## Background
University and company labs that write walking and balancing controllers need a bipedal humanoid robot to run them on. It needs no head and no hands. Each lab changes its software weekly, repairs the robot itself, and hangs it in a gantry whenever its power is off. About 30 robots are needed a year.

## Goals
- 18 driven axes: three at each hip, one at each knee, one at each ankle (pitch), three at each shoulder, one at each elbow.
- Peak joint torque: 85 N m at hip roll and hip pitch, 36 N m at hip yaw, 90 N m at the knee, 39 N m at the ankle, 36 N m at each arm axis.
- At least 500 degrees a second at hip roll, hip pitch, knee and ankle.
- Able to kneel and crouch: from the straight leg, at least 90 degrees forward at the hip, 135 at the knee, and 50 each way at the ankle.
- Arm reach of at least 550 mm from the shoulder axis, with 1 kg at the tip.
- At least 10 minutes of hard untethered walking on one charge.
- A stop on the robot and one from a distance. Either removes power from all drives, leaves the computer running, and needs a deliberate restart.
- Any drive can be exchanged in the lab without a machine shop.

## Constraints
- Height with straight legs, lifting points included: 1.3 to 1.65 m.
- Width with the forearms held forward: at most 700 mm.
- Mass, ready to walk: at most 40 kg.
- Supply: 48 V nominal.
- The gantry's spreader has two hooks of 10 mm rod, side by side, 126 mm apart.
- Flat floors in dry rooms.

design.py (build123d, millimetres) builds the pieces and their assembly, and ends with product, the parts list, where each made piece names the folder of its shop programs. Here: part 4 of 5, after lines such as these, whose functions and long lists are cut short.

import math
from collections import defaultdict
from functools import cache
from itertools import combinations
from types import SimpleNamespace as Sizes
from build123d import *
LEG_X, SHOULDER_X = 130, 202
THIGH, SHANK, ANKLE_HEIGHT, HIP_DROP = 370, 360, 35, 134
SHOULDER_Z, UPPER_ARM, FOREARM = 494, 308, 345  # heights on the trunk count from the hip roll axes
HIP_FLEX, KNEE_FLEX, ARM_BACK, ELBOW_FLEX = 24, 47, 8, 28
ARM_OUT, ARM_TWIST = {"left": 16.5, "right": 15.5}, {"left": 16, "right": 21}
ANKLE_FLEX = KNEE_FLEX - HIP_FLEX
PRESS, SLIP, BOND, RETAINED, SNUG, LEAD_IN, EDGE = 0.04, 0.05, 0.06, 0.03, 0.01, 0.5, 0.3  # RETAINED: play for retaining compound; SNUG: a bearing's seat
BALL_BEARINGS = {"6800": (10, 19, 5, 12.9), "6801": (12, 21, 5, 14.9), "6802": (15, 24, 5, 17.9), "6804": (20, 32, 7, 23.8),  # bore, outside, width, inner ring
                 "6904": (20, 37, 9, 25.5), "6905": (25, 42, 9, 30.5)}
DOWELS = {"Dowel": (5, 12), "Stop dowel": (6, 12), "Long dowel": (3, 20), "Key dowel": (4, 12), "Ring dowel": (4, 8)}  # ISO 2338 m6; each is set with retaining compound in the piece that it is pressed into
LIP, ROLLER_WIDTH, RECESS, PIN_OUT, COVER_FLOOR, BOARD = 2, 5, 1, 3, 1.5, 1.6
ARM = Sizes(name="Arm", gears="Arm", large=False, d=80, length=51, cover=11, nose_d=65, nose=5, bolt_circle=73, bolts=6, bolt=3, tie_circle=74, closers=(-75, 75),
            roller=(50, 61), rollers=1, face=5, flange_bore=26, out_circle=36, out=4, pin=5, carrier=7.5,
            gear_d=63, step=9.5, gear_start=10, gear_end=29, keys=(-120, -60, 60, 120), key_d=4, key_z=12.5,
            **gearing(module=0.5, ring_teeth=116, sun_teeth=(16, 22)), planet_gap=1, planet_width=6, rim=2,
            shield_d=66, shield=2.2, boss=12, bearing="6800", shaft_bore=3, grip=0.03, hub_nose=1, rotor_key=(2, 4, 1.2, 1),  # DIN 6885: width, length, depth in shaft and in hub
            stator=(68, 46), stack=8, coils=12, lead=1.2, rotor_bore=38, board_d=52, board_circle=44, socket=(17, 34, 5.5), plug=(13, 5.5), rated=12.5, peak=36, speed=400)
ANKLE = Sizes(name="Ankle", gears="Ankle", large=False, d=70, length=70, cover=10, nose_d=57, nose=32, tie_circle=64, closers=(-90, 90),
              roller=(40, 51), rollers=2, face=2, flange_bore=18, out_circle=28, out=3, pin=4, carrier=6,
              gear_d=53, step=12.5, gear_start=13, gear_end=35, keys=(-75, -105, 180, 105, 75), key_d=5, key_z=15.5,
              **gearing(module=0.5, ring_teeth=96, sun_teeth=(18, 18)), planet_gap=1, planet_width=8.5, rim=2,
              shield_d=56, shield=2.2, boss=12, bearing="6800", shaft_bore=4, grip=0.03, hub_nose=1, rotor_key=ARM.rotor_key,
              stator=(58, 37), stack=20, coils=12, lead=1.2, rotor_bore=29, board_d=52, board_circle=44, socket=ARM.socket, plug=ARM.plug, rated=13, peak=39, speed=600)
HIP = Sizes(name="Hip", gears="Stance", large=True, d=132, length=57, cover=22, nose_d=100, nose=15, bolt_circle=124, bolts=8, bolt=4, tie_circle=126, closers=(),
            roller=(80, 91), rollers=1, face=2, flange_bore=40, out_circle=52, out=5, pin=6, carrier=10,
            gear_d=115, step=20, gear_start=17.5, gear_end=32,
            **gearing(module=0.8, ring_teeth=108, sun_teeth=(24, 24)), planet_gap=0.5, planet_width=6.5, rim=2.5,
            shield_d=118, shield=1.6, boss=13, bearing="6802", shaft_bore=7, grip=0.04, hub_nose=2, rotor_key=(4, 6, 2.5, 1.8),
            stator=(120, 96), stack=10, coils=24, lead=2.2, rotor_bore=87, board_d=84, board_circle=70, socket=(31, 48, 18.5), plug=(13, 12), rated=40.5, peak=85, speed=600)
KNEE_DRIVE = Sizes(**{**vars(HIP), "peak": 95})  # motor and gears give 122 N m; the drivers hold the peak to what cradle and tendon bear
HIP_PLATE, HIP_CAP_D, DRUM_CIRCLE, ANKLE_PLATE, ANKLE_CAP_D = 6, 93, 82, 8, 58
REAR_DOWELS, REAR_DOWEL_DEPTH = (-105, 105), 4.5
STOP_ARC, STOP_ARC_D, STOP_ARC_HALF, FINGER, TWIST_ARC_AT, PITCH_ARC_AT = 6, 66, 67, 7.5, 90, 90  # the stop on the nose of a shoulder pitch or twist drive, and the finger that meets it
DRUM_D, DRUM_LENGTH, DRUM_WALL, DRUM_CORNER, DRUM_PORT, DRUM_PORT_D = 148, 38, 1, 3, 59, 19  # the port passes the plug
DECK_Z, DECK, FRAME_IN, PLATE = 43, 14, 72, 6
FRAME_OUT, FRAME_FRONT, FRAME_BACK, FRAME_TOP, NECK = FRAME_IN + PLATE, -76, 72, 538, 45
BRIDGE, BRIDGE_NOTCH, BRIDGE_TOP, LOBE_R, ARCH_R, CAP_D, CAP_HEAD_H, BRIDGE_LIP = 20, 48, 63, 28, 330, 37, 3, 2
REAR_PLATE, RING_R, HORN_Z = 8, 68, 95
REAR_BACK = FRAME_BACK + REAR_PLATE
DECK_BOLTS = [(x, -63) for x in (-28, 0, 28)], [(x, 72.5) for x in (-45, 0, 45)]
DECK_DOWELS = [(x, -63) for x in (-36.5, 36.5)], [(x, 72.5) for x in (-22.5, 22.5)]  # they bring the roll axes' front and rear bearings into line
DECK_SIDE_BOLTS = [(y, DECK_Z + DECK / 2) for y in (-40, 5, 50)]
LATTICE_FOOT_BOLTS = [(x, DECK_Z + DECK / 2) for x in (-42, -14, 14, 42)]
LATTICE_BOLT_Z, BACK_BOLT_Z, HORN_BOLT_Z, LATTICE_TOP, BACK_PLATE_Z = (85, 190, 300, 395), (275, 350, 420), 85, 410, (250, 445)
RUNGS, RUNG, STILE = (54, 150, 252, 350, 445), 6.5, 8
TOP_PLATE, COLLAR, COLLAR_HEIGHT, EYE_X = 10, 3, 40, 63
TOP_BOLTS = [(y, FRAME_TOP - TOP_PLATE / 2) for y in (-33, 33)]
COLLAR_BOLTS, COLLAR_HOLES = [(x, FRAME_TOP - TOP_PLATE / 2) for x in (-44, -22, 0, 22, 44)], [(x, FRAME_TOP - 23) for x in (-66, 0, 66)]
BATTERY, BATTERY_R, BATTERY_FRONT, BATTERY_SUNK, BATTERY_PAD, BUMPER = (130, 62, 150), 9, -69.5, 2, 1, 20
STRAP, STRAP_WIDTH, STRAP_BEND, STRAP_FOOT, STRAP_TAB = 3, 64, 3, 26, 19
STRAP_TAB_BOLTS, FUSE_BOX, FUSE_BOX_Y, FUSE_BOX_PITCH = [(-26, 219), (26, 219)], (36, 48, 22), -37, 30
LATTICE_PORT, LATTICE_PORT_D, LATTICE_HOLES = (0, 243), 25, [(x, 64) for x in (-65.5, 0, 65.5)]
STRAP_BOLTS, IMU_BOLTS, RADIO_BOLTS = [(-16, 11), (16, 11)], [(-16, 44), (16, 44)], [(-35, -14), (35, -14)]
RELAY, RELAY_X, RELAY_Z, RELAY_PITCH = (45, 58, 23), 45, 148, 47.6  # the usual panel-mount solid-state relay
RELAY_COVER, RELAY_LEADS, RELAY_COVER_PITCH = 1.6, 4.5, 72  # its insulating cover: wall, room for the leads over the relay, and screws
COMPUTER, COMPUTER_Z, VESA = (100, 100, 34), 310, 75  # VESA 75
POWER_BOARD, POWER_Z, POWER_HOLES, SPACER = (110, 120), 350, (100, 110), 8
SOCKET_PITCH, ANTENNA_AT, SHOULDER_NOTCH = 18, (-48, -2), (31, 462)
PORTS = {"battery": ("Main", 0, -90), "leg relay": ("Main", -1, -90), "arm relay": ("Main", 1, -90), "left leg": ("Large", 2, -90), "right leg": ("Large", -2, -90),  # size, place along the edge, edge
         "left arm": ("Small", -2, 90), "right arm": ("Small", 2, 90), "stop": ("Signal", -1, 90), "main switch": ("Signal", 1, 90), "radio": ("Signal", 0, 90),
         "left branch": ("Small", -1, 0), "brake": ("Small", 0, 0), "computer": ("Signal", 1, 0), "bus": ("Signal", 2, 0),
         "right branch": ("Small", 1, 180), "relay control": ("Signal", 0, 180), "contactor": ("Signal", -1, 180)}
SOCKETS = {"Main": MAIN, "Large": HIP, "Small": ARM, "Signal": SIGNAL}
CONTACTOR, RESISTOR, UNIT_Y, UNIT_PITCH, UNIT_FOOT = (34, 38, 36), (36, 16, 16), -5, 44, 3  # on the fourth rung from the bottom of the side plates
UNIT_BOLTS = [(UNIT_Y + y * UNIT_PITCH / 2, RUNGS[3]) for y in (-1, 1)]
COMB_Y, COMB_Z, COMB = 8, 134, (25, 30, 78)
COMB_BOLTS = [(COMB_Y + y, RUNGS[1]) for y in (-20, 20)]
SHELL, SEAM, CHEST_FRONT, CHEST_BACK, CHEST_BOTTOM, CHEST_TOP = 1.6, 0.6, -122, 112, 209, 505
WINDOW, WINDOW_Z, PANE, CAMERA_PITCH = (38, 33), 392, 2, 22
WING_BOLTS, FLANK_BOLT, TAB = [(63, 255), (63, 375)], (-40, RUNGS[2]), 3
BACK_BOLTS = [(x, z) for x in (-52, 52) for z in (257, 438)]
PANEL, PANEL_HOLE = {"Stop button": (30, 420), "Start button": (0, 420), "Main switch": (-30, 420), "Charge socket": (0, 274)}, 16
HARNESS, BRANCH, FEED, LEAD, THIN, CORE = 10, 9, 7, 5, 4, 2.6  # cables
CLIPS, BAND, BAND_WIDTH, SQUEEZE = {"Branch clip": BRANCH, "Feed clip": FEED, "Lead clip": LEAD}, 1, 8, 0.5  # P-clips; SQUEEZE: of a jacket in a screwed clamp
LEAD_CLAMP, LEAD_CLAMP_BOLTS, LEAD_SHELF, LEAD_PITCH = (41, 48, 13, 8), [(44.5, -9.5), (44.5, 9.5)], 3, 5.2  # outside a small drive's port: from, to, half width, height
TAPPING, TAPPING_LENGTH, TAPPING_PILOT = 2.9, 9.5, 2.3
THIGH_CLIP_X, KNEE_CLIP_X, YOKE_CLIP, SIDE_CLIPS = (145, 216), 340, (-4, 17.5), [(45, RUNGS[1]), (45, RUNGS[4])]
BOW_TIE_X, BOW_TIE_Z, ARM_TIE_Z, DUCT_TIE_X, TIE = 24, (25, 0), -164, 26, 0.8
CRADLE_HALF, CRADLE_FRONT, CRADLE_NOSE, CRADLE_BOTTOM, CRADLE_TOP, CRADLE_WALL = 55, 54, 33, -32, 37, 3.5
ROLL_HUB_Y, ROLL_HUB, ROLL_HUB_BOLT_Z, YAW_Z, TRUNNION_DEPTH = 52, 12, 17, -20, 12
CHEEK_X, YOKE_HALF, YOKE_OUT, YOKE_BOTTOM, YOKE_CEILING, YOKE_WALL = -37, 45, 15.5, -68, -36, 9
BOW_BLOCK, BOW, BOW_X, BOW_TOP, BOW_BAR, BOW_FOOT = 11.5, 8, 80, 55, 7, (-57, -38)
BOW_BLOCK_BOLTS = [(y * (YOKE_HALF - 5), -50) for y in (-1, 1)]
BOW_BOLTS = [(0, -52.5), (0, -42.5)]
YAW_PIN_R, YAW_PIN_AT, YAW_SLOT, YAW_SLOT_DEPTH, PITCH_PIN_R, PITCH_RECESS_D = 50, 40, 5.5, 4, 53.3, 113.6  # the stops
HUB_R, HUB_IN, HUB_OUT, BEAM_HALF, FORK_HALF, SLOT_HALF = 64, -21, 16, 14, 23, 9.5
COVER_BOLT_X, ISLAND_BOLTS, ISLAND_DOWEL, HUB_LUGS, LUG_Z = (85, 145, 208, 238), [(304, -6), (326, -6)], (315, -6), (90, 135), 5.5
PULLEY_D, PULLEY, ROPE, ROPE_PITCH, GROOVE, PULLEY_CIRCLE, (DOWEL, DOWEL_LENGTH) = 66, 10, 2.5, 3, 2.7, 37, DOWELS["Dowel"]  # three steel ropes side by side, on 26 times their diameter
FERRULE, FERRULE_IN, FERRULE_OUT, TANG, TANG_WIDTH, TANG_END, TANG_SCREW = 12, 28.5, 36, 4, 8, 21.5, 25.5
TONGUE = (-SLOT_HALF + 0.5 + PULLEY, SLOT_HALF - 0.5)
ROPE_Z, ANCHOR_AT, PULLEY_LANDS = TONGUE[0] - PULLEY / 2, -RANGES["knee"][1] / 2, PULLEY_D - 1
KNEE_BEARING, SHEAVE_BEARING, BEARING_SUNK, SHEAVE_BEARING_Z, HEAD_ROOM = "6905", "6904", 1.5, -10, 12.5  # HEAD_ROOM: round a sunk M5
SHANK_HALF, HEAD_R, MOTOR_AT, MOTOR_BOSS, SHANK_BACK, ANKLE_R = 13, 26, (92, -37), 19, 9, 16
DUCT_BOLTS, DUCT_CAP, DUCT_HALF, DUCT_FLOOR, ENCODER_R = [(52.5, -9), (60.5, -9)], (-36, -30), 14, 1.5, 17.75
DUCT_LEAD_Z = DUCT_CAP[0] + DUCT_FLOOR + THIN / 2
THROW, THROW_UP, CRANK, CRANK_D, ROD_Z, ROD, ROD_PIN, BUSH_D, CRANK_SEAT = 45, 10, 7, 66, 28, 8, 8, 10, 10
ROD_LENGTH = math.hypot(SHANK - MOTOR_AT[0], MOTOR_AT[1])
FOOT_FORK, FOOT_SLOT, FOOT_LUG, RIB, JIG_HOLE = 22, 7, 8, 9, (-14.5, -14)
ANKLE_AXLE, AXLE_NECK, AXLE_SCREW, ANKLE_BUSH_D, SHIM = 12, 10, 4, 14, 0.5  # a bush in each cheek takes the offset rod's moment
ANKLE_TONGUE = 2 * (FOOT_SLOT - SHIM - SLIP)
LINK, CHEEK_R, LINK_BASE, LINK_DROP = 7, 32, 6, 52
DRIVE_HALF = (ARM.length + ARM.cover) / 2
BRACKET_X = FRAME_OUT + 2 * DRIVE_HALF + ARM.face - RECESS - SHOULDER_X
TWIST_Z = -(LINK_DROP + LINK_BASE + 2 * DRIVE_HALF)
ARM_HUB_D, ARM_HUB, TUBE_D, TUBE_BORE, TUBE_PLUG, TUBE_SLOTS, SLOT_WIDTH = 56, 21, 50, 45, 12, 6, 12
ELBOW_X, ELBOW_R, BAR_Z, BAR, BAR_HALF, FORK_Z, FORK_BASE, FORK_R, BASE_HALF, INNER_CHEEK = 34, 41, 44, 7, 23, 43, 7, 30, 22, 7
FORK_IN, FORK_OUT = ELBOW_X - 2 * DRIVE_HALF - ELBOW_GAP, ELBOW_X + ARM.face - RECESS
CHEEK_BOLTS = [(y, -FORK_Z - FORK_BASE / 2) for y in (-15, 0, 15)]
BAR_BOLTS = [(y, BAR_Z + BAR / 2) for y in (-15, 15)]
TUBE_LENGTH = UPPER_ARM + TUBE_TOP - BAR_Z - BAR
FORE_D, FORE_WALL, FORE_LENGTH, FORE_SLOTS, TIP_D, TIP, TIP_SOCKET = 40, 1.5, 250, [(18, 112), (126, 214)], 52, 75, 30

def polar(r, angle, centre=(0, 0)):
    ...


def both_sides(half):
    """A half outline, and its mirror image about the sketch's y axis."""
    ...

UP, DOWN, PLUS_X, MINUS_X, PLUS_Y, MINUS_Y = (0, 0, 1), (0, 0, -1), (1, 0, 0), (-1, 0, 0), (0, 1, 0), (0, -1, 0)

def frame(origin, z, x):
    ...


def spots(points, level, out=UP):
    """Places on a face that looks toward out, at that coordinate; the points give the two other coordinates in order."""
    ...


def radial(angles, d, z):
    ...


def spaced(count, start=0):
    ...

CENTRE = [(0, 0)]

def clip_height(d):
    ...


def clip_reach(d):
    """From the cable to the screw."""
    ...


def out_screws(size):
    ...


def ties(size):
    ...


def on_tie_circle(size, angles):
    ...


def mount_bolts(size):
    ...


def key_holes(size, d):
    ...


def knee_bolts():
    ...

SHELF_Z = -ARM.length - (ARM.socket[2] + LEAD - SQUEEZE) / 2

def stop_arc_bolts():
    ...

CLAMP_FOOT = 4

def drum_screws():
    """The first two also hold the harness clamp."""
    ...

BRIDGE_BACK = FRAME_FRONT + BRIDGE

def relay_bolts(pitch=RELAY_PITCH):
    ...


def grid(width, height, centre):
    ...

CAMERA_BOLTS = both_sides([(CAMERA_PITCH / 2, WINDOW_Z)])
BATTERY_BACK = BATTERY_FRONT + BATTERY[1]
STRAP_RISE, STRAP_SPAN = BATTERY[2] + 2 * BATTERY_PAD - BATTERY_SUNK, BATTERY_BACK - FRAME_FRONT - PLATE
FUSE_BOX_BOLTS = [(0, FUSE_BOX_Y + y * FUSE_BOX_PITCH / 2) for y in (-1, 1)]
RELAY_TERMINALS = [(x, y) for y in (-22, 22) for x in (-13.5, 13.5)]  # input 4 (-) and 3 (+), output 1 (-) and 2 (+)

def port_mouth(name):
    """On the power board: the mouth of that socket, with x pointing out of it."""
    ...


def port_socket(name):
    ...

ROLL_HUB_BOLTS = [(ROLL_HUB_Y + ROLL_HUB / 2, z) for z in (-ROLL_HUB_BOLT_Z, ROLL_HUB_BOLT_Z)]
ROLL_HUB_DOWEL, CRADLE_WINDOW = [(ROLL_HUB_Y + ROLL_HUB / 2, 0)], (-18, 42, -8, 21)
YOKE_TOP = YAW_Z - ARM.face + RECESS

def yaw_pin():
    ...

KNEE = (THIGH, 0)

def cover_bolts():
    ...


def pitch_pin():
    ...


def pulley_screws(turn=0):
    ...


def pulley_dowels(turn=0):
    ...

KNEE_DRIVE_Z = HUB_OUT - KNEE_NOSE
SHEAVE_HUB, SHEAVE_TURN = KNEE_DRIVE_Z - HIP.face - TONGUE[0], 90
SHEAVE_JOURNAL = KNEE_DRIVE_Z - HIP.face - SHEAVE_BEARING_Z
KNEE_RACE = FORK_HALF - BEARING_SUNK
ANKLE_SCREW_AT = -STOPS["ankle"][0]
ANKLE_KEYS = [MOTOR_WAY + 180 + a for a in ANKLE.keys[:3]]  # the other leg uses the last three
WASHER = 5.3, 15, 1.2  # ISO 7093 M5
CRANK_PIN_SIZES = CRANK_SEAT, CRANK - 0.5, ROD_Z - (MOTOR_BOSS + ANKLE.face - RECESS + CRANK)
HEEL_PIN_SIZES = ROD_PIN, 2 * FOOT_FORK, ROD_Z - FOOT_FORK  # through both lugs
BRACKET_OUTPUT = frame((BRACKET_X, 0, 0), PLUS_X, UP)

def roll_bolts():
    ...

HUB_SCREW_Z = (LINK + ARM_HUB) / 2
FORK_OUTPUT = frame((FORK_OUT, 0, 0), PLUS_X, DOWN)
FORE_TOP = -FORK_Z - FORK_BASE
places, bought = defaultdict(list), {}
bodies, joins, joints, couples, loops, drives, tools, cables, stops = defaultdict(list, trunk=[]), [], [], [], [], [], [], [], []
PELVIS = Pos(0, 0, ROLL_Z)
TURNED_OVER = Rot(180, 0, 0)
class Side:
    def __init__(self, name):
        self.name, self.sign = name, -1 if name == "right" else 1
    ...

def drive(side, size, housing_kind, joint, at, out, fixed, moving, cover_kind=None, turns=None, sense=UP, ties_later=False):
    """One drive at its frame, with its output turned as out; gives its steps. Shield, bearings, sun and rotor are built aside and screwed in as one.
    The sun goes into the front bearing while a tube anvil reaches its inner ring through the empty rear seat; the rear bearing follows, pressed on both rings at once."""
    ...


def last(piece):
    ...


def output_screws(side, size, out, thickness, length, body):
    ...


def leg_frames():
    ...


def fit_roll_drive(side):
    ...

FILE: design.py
def fit_hip(side):
    """Cradle, yaw drive, yoke and pitch drive, built aside and hung on the roll hub."""
    f = leg_frames()
    yaw_out = f.hip * frame((0, 0, YAW_Z), DOWN, MINUS_X)
    side.hinge("hip yaw", "cradle", "yoke", f.hip, UP, 0)
    side.hinge("hip pitch", "yoke", "thigh", f.thigh, DOWN, HIP_FLEX)
    cradle, yoke, trunnion = side.fit("Cradle", f.cradle, "cradle"), side.fit("Yoke", f.hip, "yoke"), side.fit("Trunnion", f.hip * frame((0, -CRADLE_FRONT, 0), MINUS_Y, UP), "cradle")
    joins.append([trunnion, cradle, "press"])
    steps = [{"put": [cradle]}, side.put(trunnion, f.hip, 15, MINUS_Y),
             *side.group("hip yaw drive", drive(side, ARM, "Arm housing", "hip yaw", f.yaw, yaw_out, "cradle", "yoke") + fit_lead_clamp(side, f.yaw, "cradle"), f.hip, 75),
             *side.screws("Cap", 3, 10, f.yaw, spots(mount_bolts(ARM), 0), "cradle"),
             side.put(side.bearing("Hip output bearing", f.hip * Pos(0, 0, CRADLE_BOTTOM), "cradle", "yoke", cradle, yoke, "glue"), f.hip, 8, DOWN),
             *side.group("yoke", [{"put": [yoke]}, side.put(fit_dowels(side, f.hip, [yaw_pin()], CRADLE_BOTTOM + YAW_SLOT_DEPTH - 0.5 - DOWEL_LENGTH, "yoke", yoke), f.hip, 12)], f.hip, 15, DOWN),
             *output_screws(side, ARM, yaw_out, YOKE_TOP - YOKE_CEILING, 30, "yoke"), *fit_clip(side, "Feed clip", f.hip * frame((*YOKE_CLIP, YOKE_CEILING), DOWN, PLUS_Y), "yoke", raised=True),
             *side.group("hip pitch drive", drive(side, HIP, "Hip housing", "hip pitch", f.pitch, f.thigh * Pos(0, 0, CHEEK_X + HIP.nose), "yoke", "thigh", sense=DOWN), f.pitch, 25, DOWN),
             *side.screws("Cap", 4, 16, f.pitch, spots(mount_bolts(HIP), REAR_PLATE - HIP.nose), "yoke")]
    side.stop("hip yaw", last("Dowel"), cradle)
    ears = spots(ROLL_HUB_BOLTS, CRADLE_HALF, PLUS_Y) + spots(ROLL_HUB_BOLTS, -CRADLE_HALF, MINUS_Y)
    faces = spots(ROLL_HUB_DOWEL, CRADLE_HALF, PLUS_Y) + spots(ROLL_HUB_DOWEL, -CRADLE_HALF, MINUS_Y)
    pins = fit_flush_dowels(side, f.cradle, faces, "cradle", f"Roll hub-{1 + (side.name == 'right')}", "Pull dowel")
    return side.group("hip", steps, f.hip, 160, MINUS_Y) + pins + side.screws("Cap", 5, 12, f.cradle, ears, "cradle"), trunnion


def fit_dowels(side, at, points, z, body, into, kind="Dowel"):
    dowels = [side.fit(kind, at * Pos(*p, z), body) for p in points]
    joins.extend([dowel, into, "press"] for dowel in dowels)
    return dowels


def fit_flush_dowels(side, at, holes, body, into, kind):
    """One step for each, as they all come from different ways."""
    return [side.put(fit_dowels(side, at * face, CENTRE, -DOWEL_LENGTH, body, into, kind), at * face, DOWEL_LENGTH + 2) for face in holes]


def fit_pulley(side, at, body, onto):
    """A pulley with its dowels and screws, and the ferrule of its ropes; at lies on the face that takes it."""
    dowels, pulley, ferrule = fit_dowels(side, at, pulley_dowels(), -6, body, onto), side.fit("Pulley", at, body), side.fit("Ferrule", at, body)
    return pulley, [side.put(dowels, at, 10), side.put(pulley, at, 22), *side.screws("Sunk", 4, 16, at, spots(pulley_screws(), PULLEY), body),
                    side.put(ferrule, at, 12), *side.screws("Sunk", 3, 8, at, spots([(TANG_SCREW, 0)], PULLEY), body)]


def fit_shank(side):
    """Shank with ankle drive, foot and rod; gives its steps and its knee pulley."""
    f = leg_frames()
    ankle, throw = f.shank * Pos(SHANK, 0), 90 - ANKLE_FLEX + THROW_UP
    out = f.shank * Pos(*MOTOR_AT, MOTOR_BOSS) * Rot(0, 0, throw)
    crank_at, pin = out * Pos(0, 0, ANKLE.face - RECESS), polar(THROW, throw, MOTOR_AT)
    rod_at = f.shank * Pos(*pin, ROD_Z) * Rot(0, 0, math.degrees(math.atan2(-MOTOR_AT[1], SHANK - MOTOR_AT[0])))
    behind = crank_at * Pos(THROW, 0) * TURNED_OVER
    side.hinge("ankle", "shank", "foot", ankle, DOWN, ANKLE_FLEX)
    side.hinge("ankle crank", "shank", "crank", out, DOWN)
    side.hinge("ankle rod", "crank", "rod", rod_at * Pos(0, 0, ROD / 2), DOWN)
    loops.append({"between": [side.named("rod"), side.named("foot")], "at": side.point(rod_at, ROD_LENGTH, 0, ROD / 2), "axis": side.axis(rod_at)})
    shank, foot, crank, rod = side.fit(f"Shank {side.name}", f.shank, "shank"), side.fit("Foot", f.foot, "foot"), side.fit("Crank", crank_at, "crank"), side.fit("Rod", rod_at, "rod")
    sole, axle = side.fit("Sole", f.foot * Pos(0, 0, -ANKLE_HEIGHT), "foot"), side.fit("Ankle axle", ankle, "shank")
    ends = [rod_at, rod_at * Pos(ROD_LENGTH, 0)]
    pins = [side.fit(name, end * Pos(0, 0, -sizes[2]), body) for name, end, sizes, body in zip(("Crank pin", "Heel pin"), ends, (CRANK_PIN_SIZES, HEEL_PIN_SIZES), ("crank", "foot"))]
    bushes = [side.fit("Bush", end, "rod") for end in ends]
    clips = [side.fit("Clip", end * Pos(0, 0, ROD + 0.175), body) for end, body in zip(ends, ("crank", "foot"))]
    joins.extend([[sole, foot, "glue"], [axle, shank, "press"], [pins[0], crank, "press"], [pins[1], foot, "press"], *[[b, rod, "press"] for b in bushes], *[[c, p, "snap"] for c, p in zip(clips, pins)]])
    pulley, pulley_steps = fit_pulley(side, f.shank * Pos(0, 0, TONGUE[0]) * Rot(0, 0, ANCHOR_AT) * TURNED_OVER, "shank", shank)
    steps = [{"put": [shank]}, *pulley_steps,
             *side.group("ankle drive", drive(side, ANKLE, "Ankle housing", "ankle", f.ankle, out, "shank", "crank", turns="ankle crank", sense=DOWN, ties_later=True), f.ankle, 45, DOWN),
             *side.screws("Cap", 3, 55, f.ankle, spots(ties(ANKLE), -ANKLE.length - ANKLE_PLATE, DOWN), "shank"),
             *fit_flush_dowels(side, f.ankle, key_holes(ANKLE, ANKLE.d)[:len(ANKLE_KEYS)], "shank", shank, "Pull dowel"),
             *side.group("crank", [{"put": [crank]}, side.put(pins[0], out, 10), side.put(side.fit("Washer", behind, "crank"), behind, 5),
                                   *side.screws("Button", 5, 8, behind, spots(CENTRE, WASHER[2]), "crank")], out, 10), *output_screws(side, ANKLE, out, CRANK, 25, "crank")]
    side.stop("ankle", foot, shank)
    faces = ankle, ankle * TURNED_OVER
    outer, inner = [side.fit("Ankle bush", face * Pos(0, 0, FOOT_SLOT), "foot") for face in faces]
    joins.extend([bush, foot, "press"] for bush in (outer, inner))
    steps += [side.put(side.fit("Shim", face * Pos(0, 0, ANKLE_TONGUE / 2), "shank"), face, 10) for face in faces]
    steps += [*side.group("foot", [{"put": [foot]}, side.put(sole, f.foot, 10, DOWN), side.put(pins[1], out, 50), side.put(inner, ankle, 20, DOWN)], f.foot, 50, DOWN),
              side.put(axle, out, 50), side.put(outer, ankle, 20), *side.screws("Set", AXLE_SCREW, 10, ankle, radial([ANKLE_SCREW_AT], AXLE_NECK + 20, 0), "shank"),
              *side.group("rod", [{"put": [rod]}, side.put(bushes, out, 10)], out, 15), side.put(clips, rod_at, 12, MINUS_X)]
    return steps, pulley


def fit_clip(side, kind, at, body, length=8, raised=False):
    """A P-clip on a face, or on a spacer over it; x points from the cable to the screw."""
    screw, base = (clip_reach(CLIPS[kind]), 0), at * Pos(0, 0, SPACER * raised)
    spacer = [side.put(side.fit("Spacer", at * Pos(*screw), body), at, 5)] if raised else []
    return [*spacer, side.put(side.fit(kind, base, body), at, 5), *side.screws("Cap" if raised else "Button", 3, length + SPACER * raised, base, spots([screw], 2 * BAND), body)]


def fit_lead_clamp(side, at, body):
    """On a small drive's cover; it is tightened once the leads are plugged in."""
    bought["Tapping screw"] = {"bought": f"TAPPING {TAPPING}x{TAPPING_LENGTH}"}
    return [side.put(side.fit("Lead clamp", at * Pos(0, 0, SHELF_Z), body), at, 10, PLUS_X),
            side.put([side.fit("Tapping screw", at * s, body) for s in spots(LEAD_CLAMP_BOLTS, SHELF_Z - LEAD_SHELF, DOWN)], at, TAPPING_LENGTH + 1, DOWN)]


def fit_ties(side, kind, ties_at, body, onto):
    lashings = [side.fit(kind, at, body) for at in ties_at]
    joins.extend([tie, onto, "tie"] for tie in lashings)
    return {"put": lashings, "in_place": "tied"}


def fit_leg(side):
    f = leg_frames()
    knee, width = f.thigh * Pos(*KNEE), BALL_BEARINGS[KNEE_BEARING][2]
    out = f.thigh * Pos(0, 0, KNEE_DRIVE_Z) * Rot(0, 0, 180 + KNEE_FLEX + ANCHOR_AT) * TURNED_OVER * Rot(0, 0, -SHEAVE_TURN)
    side.hinge("knee", "thigh", "shank", knee, UP, KNEE_FLEX)
    side.hinge("knee sheave", "thigh", "sheave", f.thigh)
    thigh, cover = side.fit(f"Thigh {side.name}", f.thigh, "thigh"), side.fit(f"Thigh cover {side.name}", f.thigh, "thigh")
    shank_steps, lower = fit_shank(side)
    hub = side.fit("Sheave hub", out * Pos(0, 0, HIP.face), "sheave")
    upper, pulley_steps = fit_pulley(side, out * Pos(0, 0, HIP.face + SHEAVE_HUB) * Rot(0, 0, SHEAVE_TURN), "sheave", hub)
    tendon, axle = side.fit("Tendon", f.thigh * Pos(0, 0, ROPE_Z), "thigh"), side.fit("Knee axle", knee, "shank")
    couples.append({"follows": side.named("knee sheave"), "drive": side.named("knee"), "between": [upper, lower], "belt": tendon})  # keyed by its ferrules, it runs to and fro, and the turnbuckles with it
    knee_drive = drive(side, KNEE_DRIVE, "Knee housing", "knee", f.knee, out, "thigh", "sheave", turns="knee sheave", sense=DOWN)
    drum_at = f.knee * Pos(0, 0, -HIP.length - HIP.cover)
    drum, grommet = side.fit("Knee drum", drum_at, "thigh"), side.fit("Grommet", drum_at * Pos(DRUM_PORT, 0), "thigh")
    outboard = side.bearing(f"Bearing {SHEAVE_BEARING}", out * Pos(0, 0, HIP.face + SHEAVE_JOURNAL), "thigh", "sheave", None, hub)  # its outer ring slides in the thigh
    outer_half = [{"put": [cover]}, *side.group("knee drive", knee_drive, f.thigh, 12), *side.screws("Sunk", 4, 12, f.thigh, spots(knee_bolts(), SLOT_HALF, DOWN), "thigh"),
                  side.put(hub, out, 10), *side.screws("Sunk", HIP.out, 25, out, spots(out_screws(HIP), HIP.face + LINK), "sheave"), *pulley_steps, side.put(outboard, out, 12)]
    inner_face = knee * Pos(0, 0, -KNEE_RACE) * TURNED_OVER
    ring, duct, head = side.fit("Knee encoder ring", inner_face, "thigh"), side.fit(f"Knee duct {side.name}", f.duct, "shank"), side.fit("Knee encoder head", f.duct, "shank")
    joins.extend([[grommet, drum, "snap"], [ring, thigh, "glue"], [head, duct, "glue"]])
    pins = [side.put(fit_dowels(side, f.thigh, [pitch_pin()], HUB_IN + LINK - DOWELS["Stop dowel"][1], "thigh", thigh, "Stop dowel"), f.thigh, 14, DOWN),
            side.put(fit_dowels(side, f.thigh, [ISLAND_DOWEL], SLOT_HALF - 7.5, "thigh", thigh), f.thigh, 10)]
    steps = [*side.group("thigh", [{"put": [thigh]}, *pins], f.thigh, 60), *output_screws(side, HIP, f.thigh * Pos(0, 0, CHEEK_X + HIP.nose), LINK, 25, "thigh"),
             *side.group("lower leg", shank_steps, f.thigh, 110), *side.group("thigh cover", outer_half, f.thigh, 45),
             {"put": [tendon], "in_place": "wound"},  # each pulley's ropes came with their ferrule; here they are led round and joined
             *side.screws("Sunk", 3, 10, f.thigh, spots(cover_bolts(), BEAM_HALF), "thigh"), *side.screws("Cap", 4, 12, f.thigh, spots(ISLAND_BOLTS, BEAM_HALF), "thigh"),
             *side.screws("Button", 3, 10, f.thigh, radial(HUB_LUGS, 2 * HUB_R, LUG_Z), "thigh")]
    for face, cheek in ((knee, cover), (knee * TURNED_OVER, thigh)):
        steps += [side.put(side.fit("Knee spacer", face, "shank"), face, 16),
                  side.put(side.bearing(f"Bearing {KNEE_BEARING}", face * Pos(0, 0, KNEE_RACE - width), "thigh", "shank", cheek, None), face, 12)]
    steps += [side.put(axle, knee, 60), side.put(side.fit("Knee nut", inner_face, "shank"), inner_face, 8), side.put(ring, inner_face, 8),
              *side.group("duct", [{"put": [duct]}, side.put(head, f.duct, 12), fit_ties(side, "Duct tie", [f.duct * frame((DUCT_TIE_X, 0, DUCT_LEAD_Z), PLUS_X, UP)], "shank", duct)], f.duct, 55, DOWN),
              *side.screws("Cap", 3, 12, f.duct, spots(DUCT_BOLTS, -SHANK_HALF - 7, DOWN), "shank", 60),
              side.put(drum, f.thigh, 45), side.put(grommet, f.thigh, 6),  # the knee's plug goes through the drum and into its socket first; the grommet is slit
              *side.screws("Button", 3, 6, drum_at, spots(drum_screws()[2:], -DRUM_WALL, DOWN), "thigh"),
              side.put(side.fit("Harness clamp", drum_at * Pos(0, 0, -DRUM_WALL) * TURNED_OVER, "thigh"), f.thigh, 12),
              *side.screws("Button", 3, 10, drum_at, spots(drum_screws()[:2], -DRUM_WALL - CLAMP_FOOT, DOWN), "thigh")]
    bar, yoke = side.fit("Cable bow", f.hip, "yoke"), f"Yoke-{1 + (side.name == 'right')}"
    side.stop("hip pitch", last("Stop dowel"), yoke)
    side.stop("knee", last(f"Shank {side.name}"), thigh)
    for x in THIGH_CLIP_X:
        steps += fit_clip(side, "Branch clip", f.thigh * frame((x, 0, BEAM_HALF), UP, PLUS_Y), "thigh", 6)
    steps += fit_clip(side, "Branch clip", f.thigh * frame((KNEE_CLIP_X, 0, FORK_HALF), UP, PLUS_Y), "thigh", raised=True)
    lashed = [frame((BOW_TIE_X, 0, BOW_TOP + HARNESS / 2), PLUS_X, UP), *[frame((BOW_X + HARNESS / 2, 0, z), UP, PLUS_X) for z in BOW_TIE_Z]]
    bow = [{"put": [bar]}, fit_ties(side, "Harness tie", [f.hip * at for at in lashed], "yoke", bar),
           side.put(side.fit("Bow block", f.hip, "yoke"), f.hip, 10, MINUS_X), *side.screws("Cap", 3, 20, f.hip, spots(BOW_BOLTS, YOKE_OUT, MINUS_X), "yoke")]
    return steps + side.group("bow", bow, f.hip, 100, PLUS_X) + side.screws("Cap", 4, 12, f.hip, spots(BOW_BLOCK_BOLTS, YOKE_OUT + BOW_BLOCK - 6, PLUS_X), "yoke")


def arm_frames(side):
    shoulder = PELVIS * Pos(SHOULDER_X, 0, SHOULDER_Z)
    swung = shoulder * Rot(ARM_BACK, 0, 0)
    raised = swung * Rot(0, -ARM_OUT[side.name], 0)
    twisted = raised * Rot(0, 0, -ARM_TWIST[side.name])
    elbow = twisted * Pos(0, 0, -UPPER_ARM)
    return Sizes(shoulder=shoulder, swung=swung, raised=raised, twisted=twisted, elbow=elbow, fore=elbow * Rot(-ELBOW_FLEX, 0, 0),
                 bracket=swung * frame((0, 0, 0), MINUS_Y, PLUS_X), link=raised * frame((0, 0, 0), MINUS_Y, DOWN),
                 pitch=shoulder * frame((BRACKET_X + RECESS - ARM.face, 0, 0), PLUS_X, DOWN), roll=swung * frame((0, -DRIVE_HALF, 0), MINUS_Y, (-1, 0, -1)),
                 twist=raised * frame((0, 0, TWIST_Z), DOWN, PLUS_Y), bend=elbow * frame((ELBOW_X, 0, 0), PLUS_X, PLUS_Y))


def rear_ties(side, at, body):
    return side.screws("Cap", 3, 25, at, spots(ties(ARM), -2 * DRIVE_HALF - PLATE, DOWN), body)


def rear_mounted(side, joint, at, out, fixed, moving, arc_at, **words):
    """A closed small drive with its stop arc, and the two dowels that take its torque to the plate behind it."""
    steps, arc = drive(side, ARM, "Arm housing", joint, at, out, fixed, moving, ties_later=True, **words), at * Pos(0, 0, -ARM.nose) * Rot(0, 0, arc_at)
    dowels = fit_dowels(side, at, on_tie_circle(ARM, REAR_DOWELS), REAR_DOWEL_DEPTH - ARM.length - DOWELS["Long dowel"][1], fixed, last("Arm housing"), "Long dowel")
    steps += [side.put(dowels, at, 22, DOWN), side.put(side.fit("Stop arc", arc, fixed), at, 15), *side.screws("Button", 3, 12, arc, spots(stop_arc_bolts(), STOP_ARC), fixed)]
    if fixed != "trunk":
        steps += fit_lead_clamp(side, at, fixed)
    return side.group(f"{joint} drive", steps, at, 10) + rear_ties(side, at, fixed)


def fit_shoulder_drive(side):
    f = arm_frames(side)
    side.hinge("shoulder pitch", "trunk", "shoulder", f.shoulder, MINUS_X, -ARM_BACK)
    out = f.bracket * BRACKET_OUTPUT * Pos(0, 0, RECESS - ARM.face)
    return rear_mounted(side, "shoulder pitch", f.pitch, out, "trunk", "shoulder", PITCH_ARC_AT, sense=DOWN)


def fit_arm(side):
    f = arm_frames(side)
    side.hinge("shoulder roll", "shoulder", "arm root", f.raised, MINUS_Y, ARM_OUT[side.name])
    side.hinge("arm twist", "arm root", "upper arm", f.twisted, DOWN, ARM_TWIST[side.name])
    side.hinge("elbow", "upper arm", "forearm", f.elbow, MINUS_X, ELBOW_FLEX)
    pitch_out, roll_out = f.bracket * BRACKET_OUTPUT * Pos(0, 0, RECESS - ARM.face), f.link * Pos(0, 0, DRIVE_HALF)
    twist_out, elbow_out = f.twisted * frame((0, 0, TWIST_Z), DOWN, PLUS_X), f.fore * FORK_OUTPUT * Pos(0, 0, RECESS - ARM.face)
    hub_at, fore_at = twist_out * Pos(0, 0, ARM.face - RECESS), f.fore * frame((0, 0, FORE_TOP), DOWN, PLUS_X)
    tube_at, stub = hub_at * Pos(0, 0, LINK), f.fore * frame((FORK_IN, 0, 0), MINUS_X, UP)
    root = [{"put": [side.fit("Shoulder link", f.link, "arm root")]},
            *rear_mounted(side, "arm twist", f.twist, twist_out, "arm root", "upper arm", TWIST_ARC_AT)]
    elbow_drive = drive(side, ARM, "Arm housing", "elbow", f.bend, elbow_out, "upper arm", "forearm", "Elbow cover", sense=DOWN)
    cheek, forearm, tip = side.fit("Fork cheek", f.fore, "forearm"), side.fit("Forearm", fore_at, "forearm"), side.fit("Tip", fore_at * Pos(0, 0, FORE_LENGTH - TIP_SOCKET), "forearm")
    tube = side.fit("Upper arm tube", tube_at, "upper arm")
    joins.append([tip, forearm, "glue"])
    tools.append({"on": tip, "at": side.point(f.fore, 0, 0, -FOREARM), "payload_kg": 1})
    elbow = [{"put": [side.fit(f"Elbow bracket {side.name}", f.elbow, "upper arm")]}, *side.group("elbow drive", elbow_drive, f.bend, 80, DOWN),
             *side.screws("Cap", 3, 10, f.bend, spots(mount_bolts(ARM), 0), "upper arm"), *side.screws("Cap", 3, 8, f.elbow, spots(BAR_BOLTS, ELBOW_X, PLUS_X), "upper arm"),
             side.put(side.fit("Elbow fork", f.fore, "forearm"), f.bend, 90), *output_screws(side, ARM, elbow_out, LINK, 25, "forearm"),
             *side.group("fork cheek", [{"put": [cheek]}, side.put(side.bearing("Bearing 6801", stub, "forearm", "upper arm", cheek, last("Elbow cover")), f.bend, 8)], stub, 10),
             *side.screws("Button", 3, 12, f.fore, spots(CHEEK_BOLTS, FORK_IN - INNER_CHEEK, MINUS_X), "forearm")]
    bracket, hub = side.fit(f"Shoulder bracket {side.name}", f.bracket, "shoulder"), side.fit("Arm hub", hub_at, "upper arm")
    side.stop("shoulder pitch", bracket, f"Stop arc-{1 + (side.name == 'right')}")
    side.stop("shoulder roll", last("Shoulder link"), bracket)
    side.stop("arm twist", hub, last("Stop arc"))
    side.stop("elbow", last("Elbow fork"), last(f"Elbow bracket {side.name}"))
    return [side.put(bracket, f.pitch, 15), *output_screws(side, ARM, pitch_out, LINK, 25, "shoulder"),
            *side.group("shoulder roll drive", drive(side, ARM, "Shoulder roll housing", "shoulder roll", f.roll, roll_out, "shoulder", "arm root") + fit_lead_clamp(side, f.roll, "shoulder"), f.roll, 70, DOWN),
            *side.screws("Cap", 3, 10, f.roll, spots(roll_bolts(), 0), "shoulder"),
            *side.group("arm root", root, f.roll, 90), *output_screws(side, ARM, roll_out, LINK, 25, "arm root"),
            side.put(hub, hub_at, 15), *output_screws(side, ARM, twist_out, LINK, 25, "upper arm"),
            side.put(tube, hub_at, 20), *side.screws("Button", 3, 8, hub_at, radial(spaced(TUBE_SLOTS, 30), ARM_HUB_D + 1, HUB_SCREW_Z), "upper arm"),
            *side.group("elbow", elbow, hub_at, 20), *side.screws("Button", 3, 8, tube_at, radial(spaced(TUBE_SLOTS, 30), TUBE_D - SLIP, TUBE_LENGTH - TUBE_PLUG / 2), "upper arm"),
            side.put(forearm, fore_at, 20), *side.screws("Button", 3, 8, fore_at, radial(spaced(4), FORE_D, TUBE_PLUG / 2), "forearm"), side.put(tip, fore_at, 35),
            fit_ties(side, "Cable tie", [f.twisted * frame((0, (TUBE_D + LEAD) / 2, ARM_TIE_Z), UP, PLUS_Y)], "upper arm", tube)]


def facing_front(y):
    """The frame of a flat piece whose back lies at y."""
    return PELVIS * frame((0, y, 0), MINUS_Y, PLUS_X)


POWER_AT = facing_front(FRAME_BACK) * Pos(0, POWER_Z, PLATE + SPACER)

def fit_robot():
    """The order of assembly."""
    left, right = sides = Side("left"), Side("right")
    fit, top = lambda piece, at=PELVIS: left.fit(piece, at, "trunk"), DECK_Z + DECK
    put = lambda copies, v, travel: left.put(copies, PELVIS, travel, v)
    screws = lambda kind, m, length, holes, at=PELVIS: left.screws(kind, m, length, at, holes, "trunk")
    through_sides = lambda points: spots(points, FRAME_OUT, PLUS_X) + spots(points, -FRAME_OUT, MINUS_X)

    order = [{"put": [fit("Rear plate")]}, *fit_roll_drive(left), *fit_roll_drive(right)]
    bridge, tray = fit("Bridge"), PELVIS * Pos(0, BATTERY_FRONT, top - BATTERY_SUNK)
    bridge_steps = [{"put": [bridge]}]
    for side in sides:
        steps, trunnion = fit_hip(side)
        lobe = PELVIS * frame((LEG_X, BRIDGE_BACK - BRIDGE_LIP, 0), MINUS_Y, UP)
        cap = side.fit("Bridge cap", lobe * Pos(0, 0, BRIDGE - BRIDGE_LIP), "trunk")
        joins.append([cap, bridge, "press"])
        bridge_steps += [side.put(side.bearing("Bearing 6804", lobe, "trunk", "cradle", bridge, trunnion), lobe, 22), side.put(cap, lobe, 15)]
        order += steps
    deck, pad, battery = fit("Deck"), fit("Battery pad", tray), fit("Battery", tray * Pos(0, 0, BATTERY_PAD))
    flank = PELVIS * frame((BATTERY[0] / 2, BATTERY_FRONT + BATTERY[1] / 2, RUNGS[1]), PLUS_X, UP)
    bumpers = [side.fit("Bumper", flank, "trunk") for side in sides]
    top_pad = fit("Strap pad", PELVIS * Pos(0, FUSE_BOX_Y, top + STRAP_RISE))
    joins.extend([[pad, deck, "glue"], *[[rubber, battery, "glue"] for rubber in (*bumpers, top_pad)]])
    strap = [{"put": [fit("Battery strap", PELVIS * Pos(0, BATTERY_BACK, top) * Rot(0, 0, 90))]}, put(fit("Fuse box", PELVIS * Pos(0, 0, top + STRAP_RISE + STRAP)), UP, 10),
             *screws("Sunk", 3, 8, spots(FUSE_BOX_BOLTS, top + STRAP_RISE, DOWN))]
    order += [{"group": "bridge", "steps": bridge_steps}, put("@bridge", MINUS_Y, 15),
              *[put(fit_dowels(left, PELVIS, points, DECK_Z - DOWEL_LENGTH / 2, "trunk", into), UP, 10) for points, into in zip(DECK_DOWELS, (bridge, last("Rear plate")))],
              put(deck, UP, 60), *screws("Cap", 5, 16, spots([*DECK_BOLTS[0], *DECK_BOLTS[1]], top - 8)),
              put(fit("Inertial unit", PELVIS * Pos(0, 0, top)), UP, 10), *screws("Cap", 3, 8, spots(IMU_BOLTS, top + 4)),
              put(pad, UP, 10), put(battery, UP, 10), put(top_pad, UP, 10), *[side.put(bumper, flank, 5) for side, bumper in zip(sides, bumpers)],
              {"group": "strap", "steps": strap}, put("@strap", UP, 20), *screws("Cap", 3, 8, spots(STRAP_BOLTS, top + STRAP))]

    for side in sides:
        plate = [{"put": [fit("Side plate", PELVIS * frame((FRAME_IN if side is left else -FRAME_OUT, 0, 0), PLUS_X, PLUS_Y))]}, *fit_shoulder_drive(side),
                 side.put(side.fit("Cable comb", PELVIS * Pos(FRAME_OUT, COMB_Y, COMB_Z), "trunk"), PELVIS, 10, PLUS_X),
                 *side.screws("Button", 3, 8, PELVIS, spots(COMB_BOLTS, FRAME_OUT + 3, PLUS_X), "trunk"),
                 side.put(side.fit("Brake resistor" if side is left else "Contactor", PELVIS * frame((FRAME_IN, UNIT_Y, RUNGS[3]), MINUS_X, PLUS_Y), "trunk"), PELVIS, 10, MINUS_X),
                 *side.screws("Cap", 3, 8, PELVIS, spots(UNIT_BOLTS, FRAME_IN - UNIT_FOOT, MINUS_X), "trunk")]
        for y, z in SIDE_CLIPS:
            plate += fit_clip(side, "Lead clip", PELVIS * frame((FRAME_OUT, y, z), PLUS_X, PLUS_Y), "trunk")
        order += side.group("side plate", plate, PELVIS, 170)
    order += [*left.screws("Button", 4, 12, PELVIS, through_sides(DECK_SIDE_BOLTS), "trunk", 125), *screws("Cap", 3, 12, spots(both_sides([(FRAME_IN + PLATE / 2, HORN_BOLT_Z)]), REAR_BACK, PLUS_Y))]

    wall = facing_front(FRAME_FRONT + PLATE)
    front = [{"put": [fit("Lattice", wall)]}, put([fit("Relay", wall * Pos(x, RELAY_Z, PLATE)) for x in (-RELAY_X, RELAY_X)], MINUS_Y, 10), *screws("Button", 4, 8, spots(relay_bolts(), PLATE + 3), wall),
             put([fit("Relay cover", wall * Pos(x, RELAY_Z, PLATE)) for x in (-RELAY_X, RELAY_X)], MINUS_Y, 30), *screws("Button", 3, 8, spots(relay_bolts(RELAY_COVER_PITCH), PLATE + 3), wall),
             put(fit("Computer", wall * Pos(0, COMPUTER_Z, 0)), PLUS_Y, 10), *screws("Button", 4, 12, spots(grid(VESA, VESA, COMPUTER_Z), PLATE), wall),
             put(fit("Camera", wall * Pos(0, WINDOW_Z, PLATE)), MINUS_Y, 10), *screws("Button", 3, 12, spots(CAMERA_BOLTS, 0, DOWN), wall),
             put(fit("Lattice grommet", wall * Pos(*LATTICE_PORT, PLATE)), MINUS_Y, 10)]
    joins.append([last("Lattice grommet"), last("Lattice"), "snap"])
    order += [{"group": "front wall", "steps": front}, put("@front wall", MINUS_Y, 50), *screws("Button", 3, 12, spots(LATTICE_FOOT_BOLTS, PLATE), wall),
              *screws("Button", 3, 10, through_sides([(FRAME_FRONT + PLATE / 2, z) for z in LATTICE_BOLT_Z])), *screws("Button", 4, 8, spots(STRAP_TAB_BOLTS, -STRAP, DOWN), wall)]

    wall, posts = facing_front(FRAME_BACK), grid(*POWER_HOLES, POWER_Z)
    board, sockets = fit("Power board", POWER_AT), [fit(f"{kind} socket", POWER_AT * port_socket(name)) for name, (kind, _, _) in PORTS.items()]
    joins.extend([socket, board, "solder"] for socket in sockets)
    back = [{"put": [fit("Back plate", wall)]}, put([fit("Spacer", wall * Pos(*p, PLATE)) for p in posts], MINUS_Y, 5),
            {"group": "power board", "steps": [{"put": [board]}, put(sockets, MINUS_Y, 15)]}, put("@power board", MINUS_Y, 10),
            *screws("Cap", 3, 16, spots(posts, PLATE + SPACER + BOARD), wall)]
    order += [{"group": "back wall", "steps": back}, put("@back wall", PLUS_Y, 30), *screws("Button", 3, 10, through_sides([(FRAME_BACK - PLATE / 2, z) for z in BACK_BOLT_Z]))]

    under = FRAME_TOP - TOP_PLATE
    neck = [{"put": [fit("Top plate")]}, put(fit("Radio", PELVIS * Pos(0, 0, under)), DOWN, 10), *screws("Cap", 3, 8, spots(RADIO_BOLTS, under + 2)),
            put([fit("Eye bolt", PELVIS * Pos(x, 0, FRAME_TOP)) for x in (-EYE_X, EYE_X)], UP, 12),
            put(fit("Collar", facing_front(COLLAR - NECK)), MINUS_Y, 10), *screws("Button", 3, 8, spots(COLLAR_BOLTS, -NECK, MINUS_Y))]
    order += [{"group": "neck", "steps": neck}, put("@neck", UP, 50), *screws("Button", 4, 12, through_sides(TOP_BOLTS)), *fit_leg(left), *fit_leg(right)]

    seats = spots(PANEL.values(), CHEST_BACK, PLUS_Y)
    cover = [{"put": [fit("Back cover")]}, put([fit(name, PELVIS * s) for name, s in zip(PANEL, seats)], PLUS_Y, 32),
             put([fit("Panel nut", PELVIS * s * Pos(0, 0, -SHELL - 3)) for s in seats], MINUS_Y, 28)]
    order += [{"group": "back cover", "steps": cover}, put("@back cover", PLUS_Y, 120), *left.screws("Cap", 3, 12, PELVIS, spots(BACK_BOLTS, FRAME_BACK + 7, PLUS_Y), "trunk", 50)]
    # The buttons' short leads are plugged in over the lattice, and the charge lead at the fuse box, while the chest is still open
    panel, pane = fit("Chest panel"), fit("Window", facing_front(CHEST_FRONT + PANE))
    joins.append([pane, panel, "glue"])
    order += [put(panel, MINUS_Y, 90), put(pane, MINUS_Y, 5)]
    for side in sides:
        order += [side.put(side.fit(f"Chest wing {side.name}", PELVIS, "trunk"), PELVIS, 130, MINUS_Y),
                  *side.screws("Cap", 3, 12, PELVIS, spots(WING_BOLTS, FRAME_FRONT - TAB - 4, MINUS_Y) + spots([FLANK_BOLT], FRAME_OUT + 7, PLUS_X), "trunk", 55)]
    return order + fit_arm(left) + fit_arm(right)


RED, YELLOW = "#a3241c plastic", "#c9a227 plastic"


def mouth(size):
    """The height of a socket's mouth over its board."""
    return size.socket[2] - size.plug[1] / 2


def plug(body, at, size, into=True, across=0):
    """The end of a cable in a drive's socket."""
    return body, at, (size.socket[1], across, -size.length - mouth(size), MINUS_X if into else PLUS_X)


def clamped(body, at, into=True, across=0):
    """The end of a lead that runs through a small drive's clamp."""
    socket = plug(body, at, ARM, into, across)[2]
    return body, at, *[(LEAD_CLAMP[1], *socket[1:]), socket][::1 if into else -1]


def port(name, into=False, across=0):
    """The end of a cable in a socket of the power board; the right side's are the mirror images of the left's."""
    return "trunk", POWER_AT * port_mouth(name), (0, across, BOARD + mouth(SOCKETS[PORTS[name][0]]), MINUS_X if into else PLUS_X)


def lay_leg_cables(side):
    f, comb, over, beyond = leg_frames(), FRAME_OUT + COMB[0] / 2, BOW_TOP + HARNESS / 2, BOW_X + HARNESS / 2
    face, beside, lifted, outside = -HIP.length - HIP.cover - DRUM_WALL, BEAM_HALF + clip_height(BRANCH), FORK_HALF + SPACER + clip_height(BRANCH), FRAME_OUT + clip_height(LEAD)
    clamp, flat, (clip_y, clip_z) = drum_screws()[0][0], face - (HARNESS - SQUEEZE) / 2, SIDE_CLIPS[0]
    fork = "yoke", f.hip, (beyond, 0, BOW_TIE_Z[1], DOWN)
    side.cable(HARNESS, port("left leg"), ("trunk", PELVIS, (52, 38, 270), (75, 25, 267), (comb + 4, COMB_Y + 3, 238), (comb, COMB_Y, COMB_Z + COMB[2] - 12, DOWN), (comb - 4, COMB_Y + 6, COMB_Z, DOWN), (88, 21, 101), (108, 14, 71)),
               ("yoke", f.hip, (BOW_TIE_X - 4, 0, over, PLUS_X), (BOW_X - 16, 0, over, PLUS_X), (beyond, 0, BOW_TOP - 16, DOWN)), fork, ("yoke", f.hip, (108, 4, -43, (6, 1, -4)), (131, 8, -86, DOWN), (115, 3, -121, (-6, -2, -5))),
               ("thigh", f.knee, (clamp - 6, 0, flat, PLUS_X), (clamp + 8, 0, flat, PLUS_X)))
    for y in (-3, 0, 3):  # its two power cores and the bus pair go on singly
        side.cable(CORE, ("thigh", f.knee, (clamp + 8, y, flat - 1, PLUS_X), (DRUM_PORT - 9.5, y, face - 7, PLUS_X), (DRUM_PORT - 1, y, face + 1.5, UP)), plug("thigh", f.knee, HIP, across=y))
    side.cable(FEED, port("left leg", across=-3), ("trunk", PELVIS, (33, 48, 236), (38, 58, 130), (40, 98, 72), (50, 128, 40)), plug("trunk", f.roll, HIP))
    side.cable(LEAD, port("left branch", across=-2.6), ("trunk", PELVIS, (outside, clip_y + 2, 304, DOWN), (outside, clip_y, clip_z + BAND_WIDTH, DOWN), (outside, clip_y, clip_z - BAND_WIDTH, DOWN), (88, 44, 104), (112, 52, 78)),
               ("cradle", f.hip, (16, 55, 69.5, (6, 0, -1))), ("cradle", f.yaw, (LEAD_CLAMP[1] + 17, LEAD_PITCH / 2, SHELF_Z - 15, UP)), clamped("cradle", f.yaw, across=LEAD_PITCH / 2))
    side.cable(THIN, port("left branch", across=2.6), ("trunk", PELVIS, (68, 42, 326), (66, 30, 296), (75, 25, 267)))  # the ankle's lead, into the harness's sleeve
    hung = YOKE_CLIP[1], YOKE_CEILING - SPACER - clip_height(FEED), MINUS_X
    side.cable(FEED, ("yoke", f.hip, (beyond + 1, 1, BOW_TIE_Z[1], DOWN), (73, 23, hung[1], (-4, 7, 0)), (42, 30, hung[1], (-3, -2, 0)), (YOKE_CLIP[0] + 10, *hung), (CHEEK_X - 8, *hung),
                      (-70, 11, hung[1], (-2, -1, 0)), (-91.5, 0, -73, DOWN)), plug("yoke", f.pitch, HIP))
    side.cable(BRANCH, fork, ("yoke", f.hip, (79, -24, -52, (-4, -6, -3)), (55, -50, -59), (47, -82, -72), (72, -106, -102)), ("thigh", f.thigh, (34, -95, 88), (82, -56, 66), (98, -18, 32), (THIGH_CLIP_X[0] - 4, 0, beside, PLUS_X),
               (THIGH_CLIP_X[1] + 4, 0, beside, PLUS_X), (280, 0, beside + 9), (KNEE_CLIP_X - 8, 0, lifted, PLUS_X), (THIGH - 14, 0, lifted, PLUS_X)))  # a conduit, in which the ankle's cores lie loose
    knee = f.thigh * Pos(*KNEE)
    side.cable(THIN, ("thigh", f.thigh, (THIGH_CLIP_X[0], 0, beside, PLUS_X), (THIGH_CLIP_X[1] + 4, 0, beside, PLUS_X), (280, 0, beside + 9), (KNEE_CLIP_X - 8, 0, lifted, PLUS_X)),  # from here to the duct's tie they take the knee's twist, 220 degrees a metre each way
               ("thigh", knee, (-14, 0, lifted, PLUS_X), (0, 0, lifted - 14, DOWN)),
               ("shank", f.duct, (-3.7, 0, -19.5, DOWN), (9, 0, DUCT_LEAD_Z, PLUS_X), (41, 0, DUCT_LEAD_Z, PLUS_X), (53.1, 0, -43.1, (1, 0, -8))), plug("shank", f.ankle, ANKLE))
    side.cable(1.4, ("shank", f.duct, (2.5 - ENCODER_R, 0, -29, PLUS_X), (0, 3, -30), (14, 2.9, -30.5, PLUS_X), (41, 2.9, -30.5, PLUS_X), (54, 2.9, -43, (0.2, 0, -1))), plug("shank", f.ankle, ANKLE, across=-2.8))


def lay_arm_cables(side):
    f, outside, (clip_y, clip_z), half = arm_frames(side), FRAME_OUT + clip_height(LEAD), SIDE_CLIPS[1], LEAD_PITCH / 2
    side.cable(LEAD, port("left arm", across=half), ("trunk", PELVIS, (42, 42, 428), (64, 14, 424), (86, 0, 441)), plug("trunk", f.pitch, ARM))
    side.cable(LEAD, port("left arm", across=-half), ("trunk", PELVIS, (54, 50.5, 425.5, (5, -1, 0)), (66, 48, 425.5, (5, -1, 0)), (outside, clip_y, clip_z - 4, UP), (outside, clip_y, clip_z + 4, UP),
                                                      (98, 41, 466, (4, -1, 0)), (136, 33, 459.5), (160, 52, 456), (164, 94, 444), (158, 100, 412), (148, 56, 402)),
               ("shoulder", f.roll, (70, half, -54)), clamped("shoulder", f.roll, across=half))
    side.cable(LEAD, clamped("shoulder", f.roll, False, -half), ("shoulder", f.roll, (65, -half, -71, DOWN), (54, 0, -122)), ("arm root", f.twist, (106, -10, -68), (76, -half, -54)), clamped("arm root", f.twist, across=-half))
    side.cable(LEAD, clamped("arm root", f.twist, False, half), ("arm root", f.twist, (78, 6, -46), (92, 6, -20), (72, 4, 8)),
               ("upper arm", f.twisted, (0, 36, -143), (0, (TUBE_D + LEAD) / 2, ARM_TIE_Z, DOWN), (*polar(28.3, 105), -180), (*polar(24, 121), -191), (*polar(15.5, 150), -207), (-24, 0, -226), (-44, 8, -246), (-48, 48, -272), (-32, 66, -298)), plug("upper arm", f.bend, ARM))


def lay_trunk_cables(side):
    run = lambda *points: ("trunk", PELVIS, *points)
    top, back, (wide, tall, deep) = DECK_Z + DECK + STRAP_RISE - BATTERY_PAD, FRAME_FRONT + PLATE, COMPUTER
    unit, studs = RUNGS[3], CONTACTOR[2] - FRAME_IN - 10
    flank, rear, lid = -FUSE_BOX[0] / 2, FUSE_BOX_Y + FUSE_BOX[1] / 2, top + BATTERY_PAD + STRAP + FUSE_BOX[2]
    side.cable(LEAD, run((-47, -22, top, UP), (-28, -22, lid - 6, PLUS_X), (flank, -22, lid - 6, PLUS_X)), finish=RED)
    side.cable(3, run((-47, -42, top, UP), (-28, -42, lid - 6, PLUS_X), (flank, -42, lid - 6, PLUS_X)))
    side.cable(LEAD, run((-11, rear, lid - 8, PLUS_Y), (-22, 10, 246), (-42, -8, 295), (studs, UNIT_Y - 9, unit - CONTACTOR[1] / 2, UP)), finish=RED)
    side.cable(LEAD, run((studs, UNIT_Y + 9, unit - CONTACTOR[1] / 2, DOWN), (-30, 10, 280), (-8, 30, 262)), port("battery", True, 3.6), finish=RED)
    side.cable(LEAD, run((52, -22, top, UP), (34, 0, 238), (6, 42, 256)), port("battery", True, -3.6))
    side.cable(THIN, port("contactor", across=-2.5), run((-68, 42, unit + 22), (-58, 14, unit + 36), (studs - 6, UNIT_Y, unit + CONTACTOR[1] / 2, DOWN)))
    side.cable(2, run((-3, rear, lid - 15, PLUS_Y), (-24, 16, 234), (-58, 36, 300), (-67, 47, unit + 2)), port("contactor", True, 3.8), finish=RED)
    for s in (-1, 1):
        side.cable(2.4, port("brake", across=2.6 * s), run((68, 42, unit + 4 * s), (60, 30, unit + 4 * s), (FRAME_IN - 10, UNIT_Y + RESISTOR[0] / 2, unit + 4 * s, MINUS_Y)), finish=RED)
    side.cable(2, port("brake"), run((66, 44, unit), (57, 30, unit), (FRAME_IN - 13, UNIT_Y + RESISTOR[0] / 2, unit, MINUS_Y)), finish=YELLOW)  # the cut-out's pair
    side.cable(3, run((0, CHEST_BACK - 28, PANEL["Charge socket"][1], MINUS_Y), (0, 62, 266), (0, 48, 236), (6, 16, lid - 14), (8, rear, lid - 15, MINUS_Y)))
    for s, name in ((-1, "leg relay"), (1, "arm relay")):
        for k, (x, z) in enumerate(RELAY_TERMINALS):
            x, y = s * (RELAY_X + x), FRAME_FRONT - RELAY[2] + 4
            across, up = ((1.5, 7), (4.5, 5.5), (3, -5), (6, 0.5))[k]
            through = [(s * across, wall, LATTICE_PORT[1] + up, PLUS_Y) for wall in (FRAME_FRONT - 2, back + 2)]
            if z > 0:
                d, lane = (LEAD, k) if name == "leg relay" else (THIN, 5 - k)  # the arm relay's leads cross, so that each relay is fed at its terminal 2 (+)
                side.cable(d, run((x, y - d / 2, RELAY_Z + z, UP), (x * 0.45, y - 7, 218), *through, (s * (4 * lane + 3), 0, 238 + 3 * k), (s * (3 * lane + 11), 44, 264)),
                           port(name, True, s * (7.2 * lane - 18)), finish=RED)
            else:
                side.cable(2, run((x, y - 1.2, RELAY_Z + z, (-s, 0, 0)), *[(s * 31, y - 5, RELAY_Z + z - 2)] * k, (s * (17 - 3 * k), y - 3, RELAY_Z - 12), (s * (4 + 3 * k), y - 5, 205), (s * across, y + 3, 244), *through,
                                  (s * 3 - 24 - 2 * k, -24, 256), (s * 2 - 61, 24 + 2 * k, 312), (-66, 42, 342 + s * 2 + k)), port("relay control", True, s * (1 + 2 * k)), finish=YELLOW if k else "black rubber")
    for name, z in (("computer", SOCKET_PITCH), ("bus", 2 * SOCKET_PITCH)):
        side.cable(THIN, port(name), run((68, 40, POWER_Z + z, MINUS_Y), (66, -24, POWER_Z + z - 2), (65, back + 28, COMPUTER_Z + z + 8), (wide / 2, back + 13, COMPUTER_Z + z, MINUS_X)))
    side.cable(3, run((0, back + 20, COMPUTER_Z + tall / 2, UP), (0, back + 10, 370, MINUS_Y), (0, FRAME_FRONT - 4, 370, MINUS_Y), (0, FRAME_FRONT - 13, WINDOW_Z - 13, UP)))
    side.cable(3, run((0, 44, DECK_Z + DECK + 14, UP), (8, 26, 150), (26, -8, 224), (28, back + 18, COMPUTER_Z - tall / 2, UP)))
    side.cable(THIN, port("radio"), run((0, 38, 470), (0, 10, FRAME_TOP - TOP_PLATE - 12, MINUS_Y)))
    side.cable(LEAD, run((-20, back + 14, COMPUTER_Z + tall / 2, UP), (-16, 0, 440), (-14, 25, FRAME_TOP - 8, UP), (-31, 11, FRAME_TOP + 19), (*ANTENNA_AT, FRAME_TOP - TOP_PLATE, DOWN)))
    for piece, name, poles in (("Stop button", "stop", (-3.8, -1.2)), ("Start button", "stop", (1.2, 3.8)), ("Main switch", "main switch", (-3.8, 3.8))):
        x, z = PANEL[piece]
        for way, across in zip((1, -1), poles):
            side.cable(1.6, run((x + 2 * way, CHEST_BACK - 28, z, MINUS_Y), ((x - PORTS[name][1] * SOCKET_PITCH) / 2 + 2 * way, 65, z + 3)), port(name, True, across), finish=RED)


def lay_cables():
    for side in (Side("left"), Side("right")):
        lay_leg_cables(side)
        lay_arm_cables(side)
    lay_trunk_cables(Side("left"))


ALU, STRONG, STEEL = "aluminium 6061-T6", "aluminium 7075-T6", "alloy steel 42CrMo4"
ALU_DENSITY, STEEL_DENSITY = 2.8e-3, 7.85e-3  # g per cubic mm
SILVER, PAINT, BLACK = "aluminium", "#c4c7cb paint", "#1b1c1e paint"
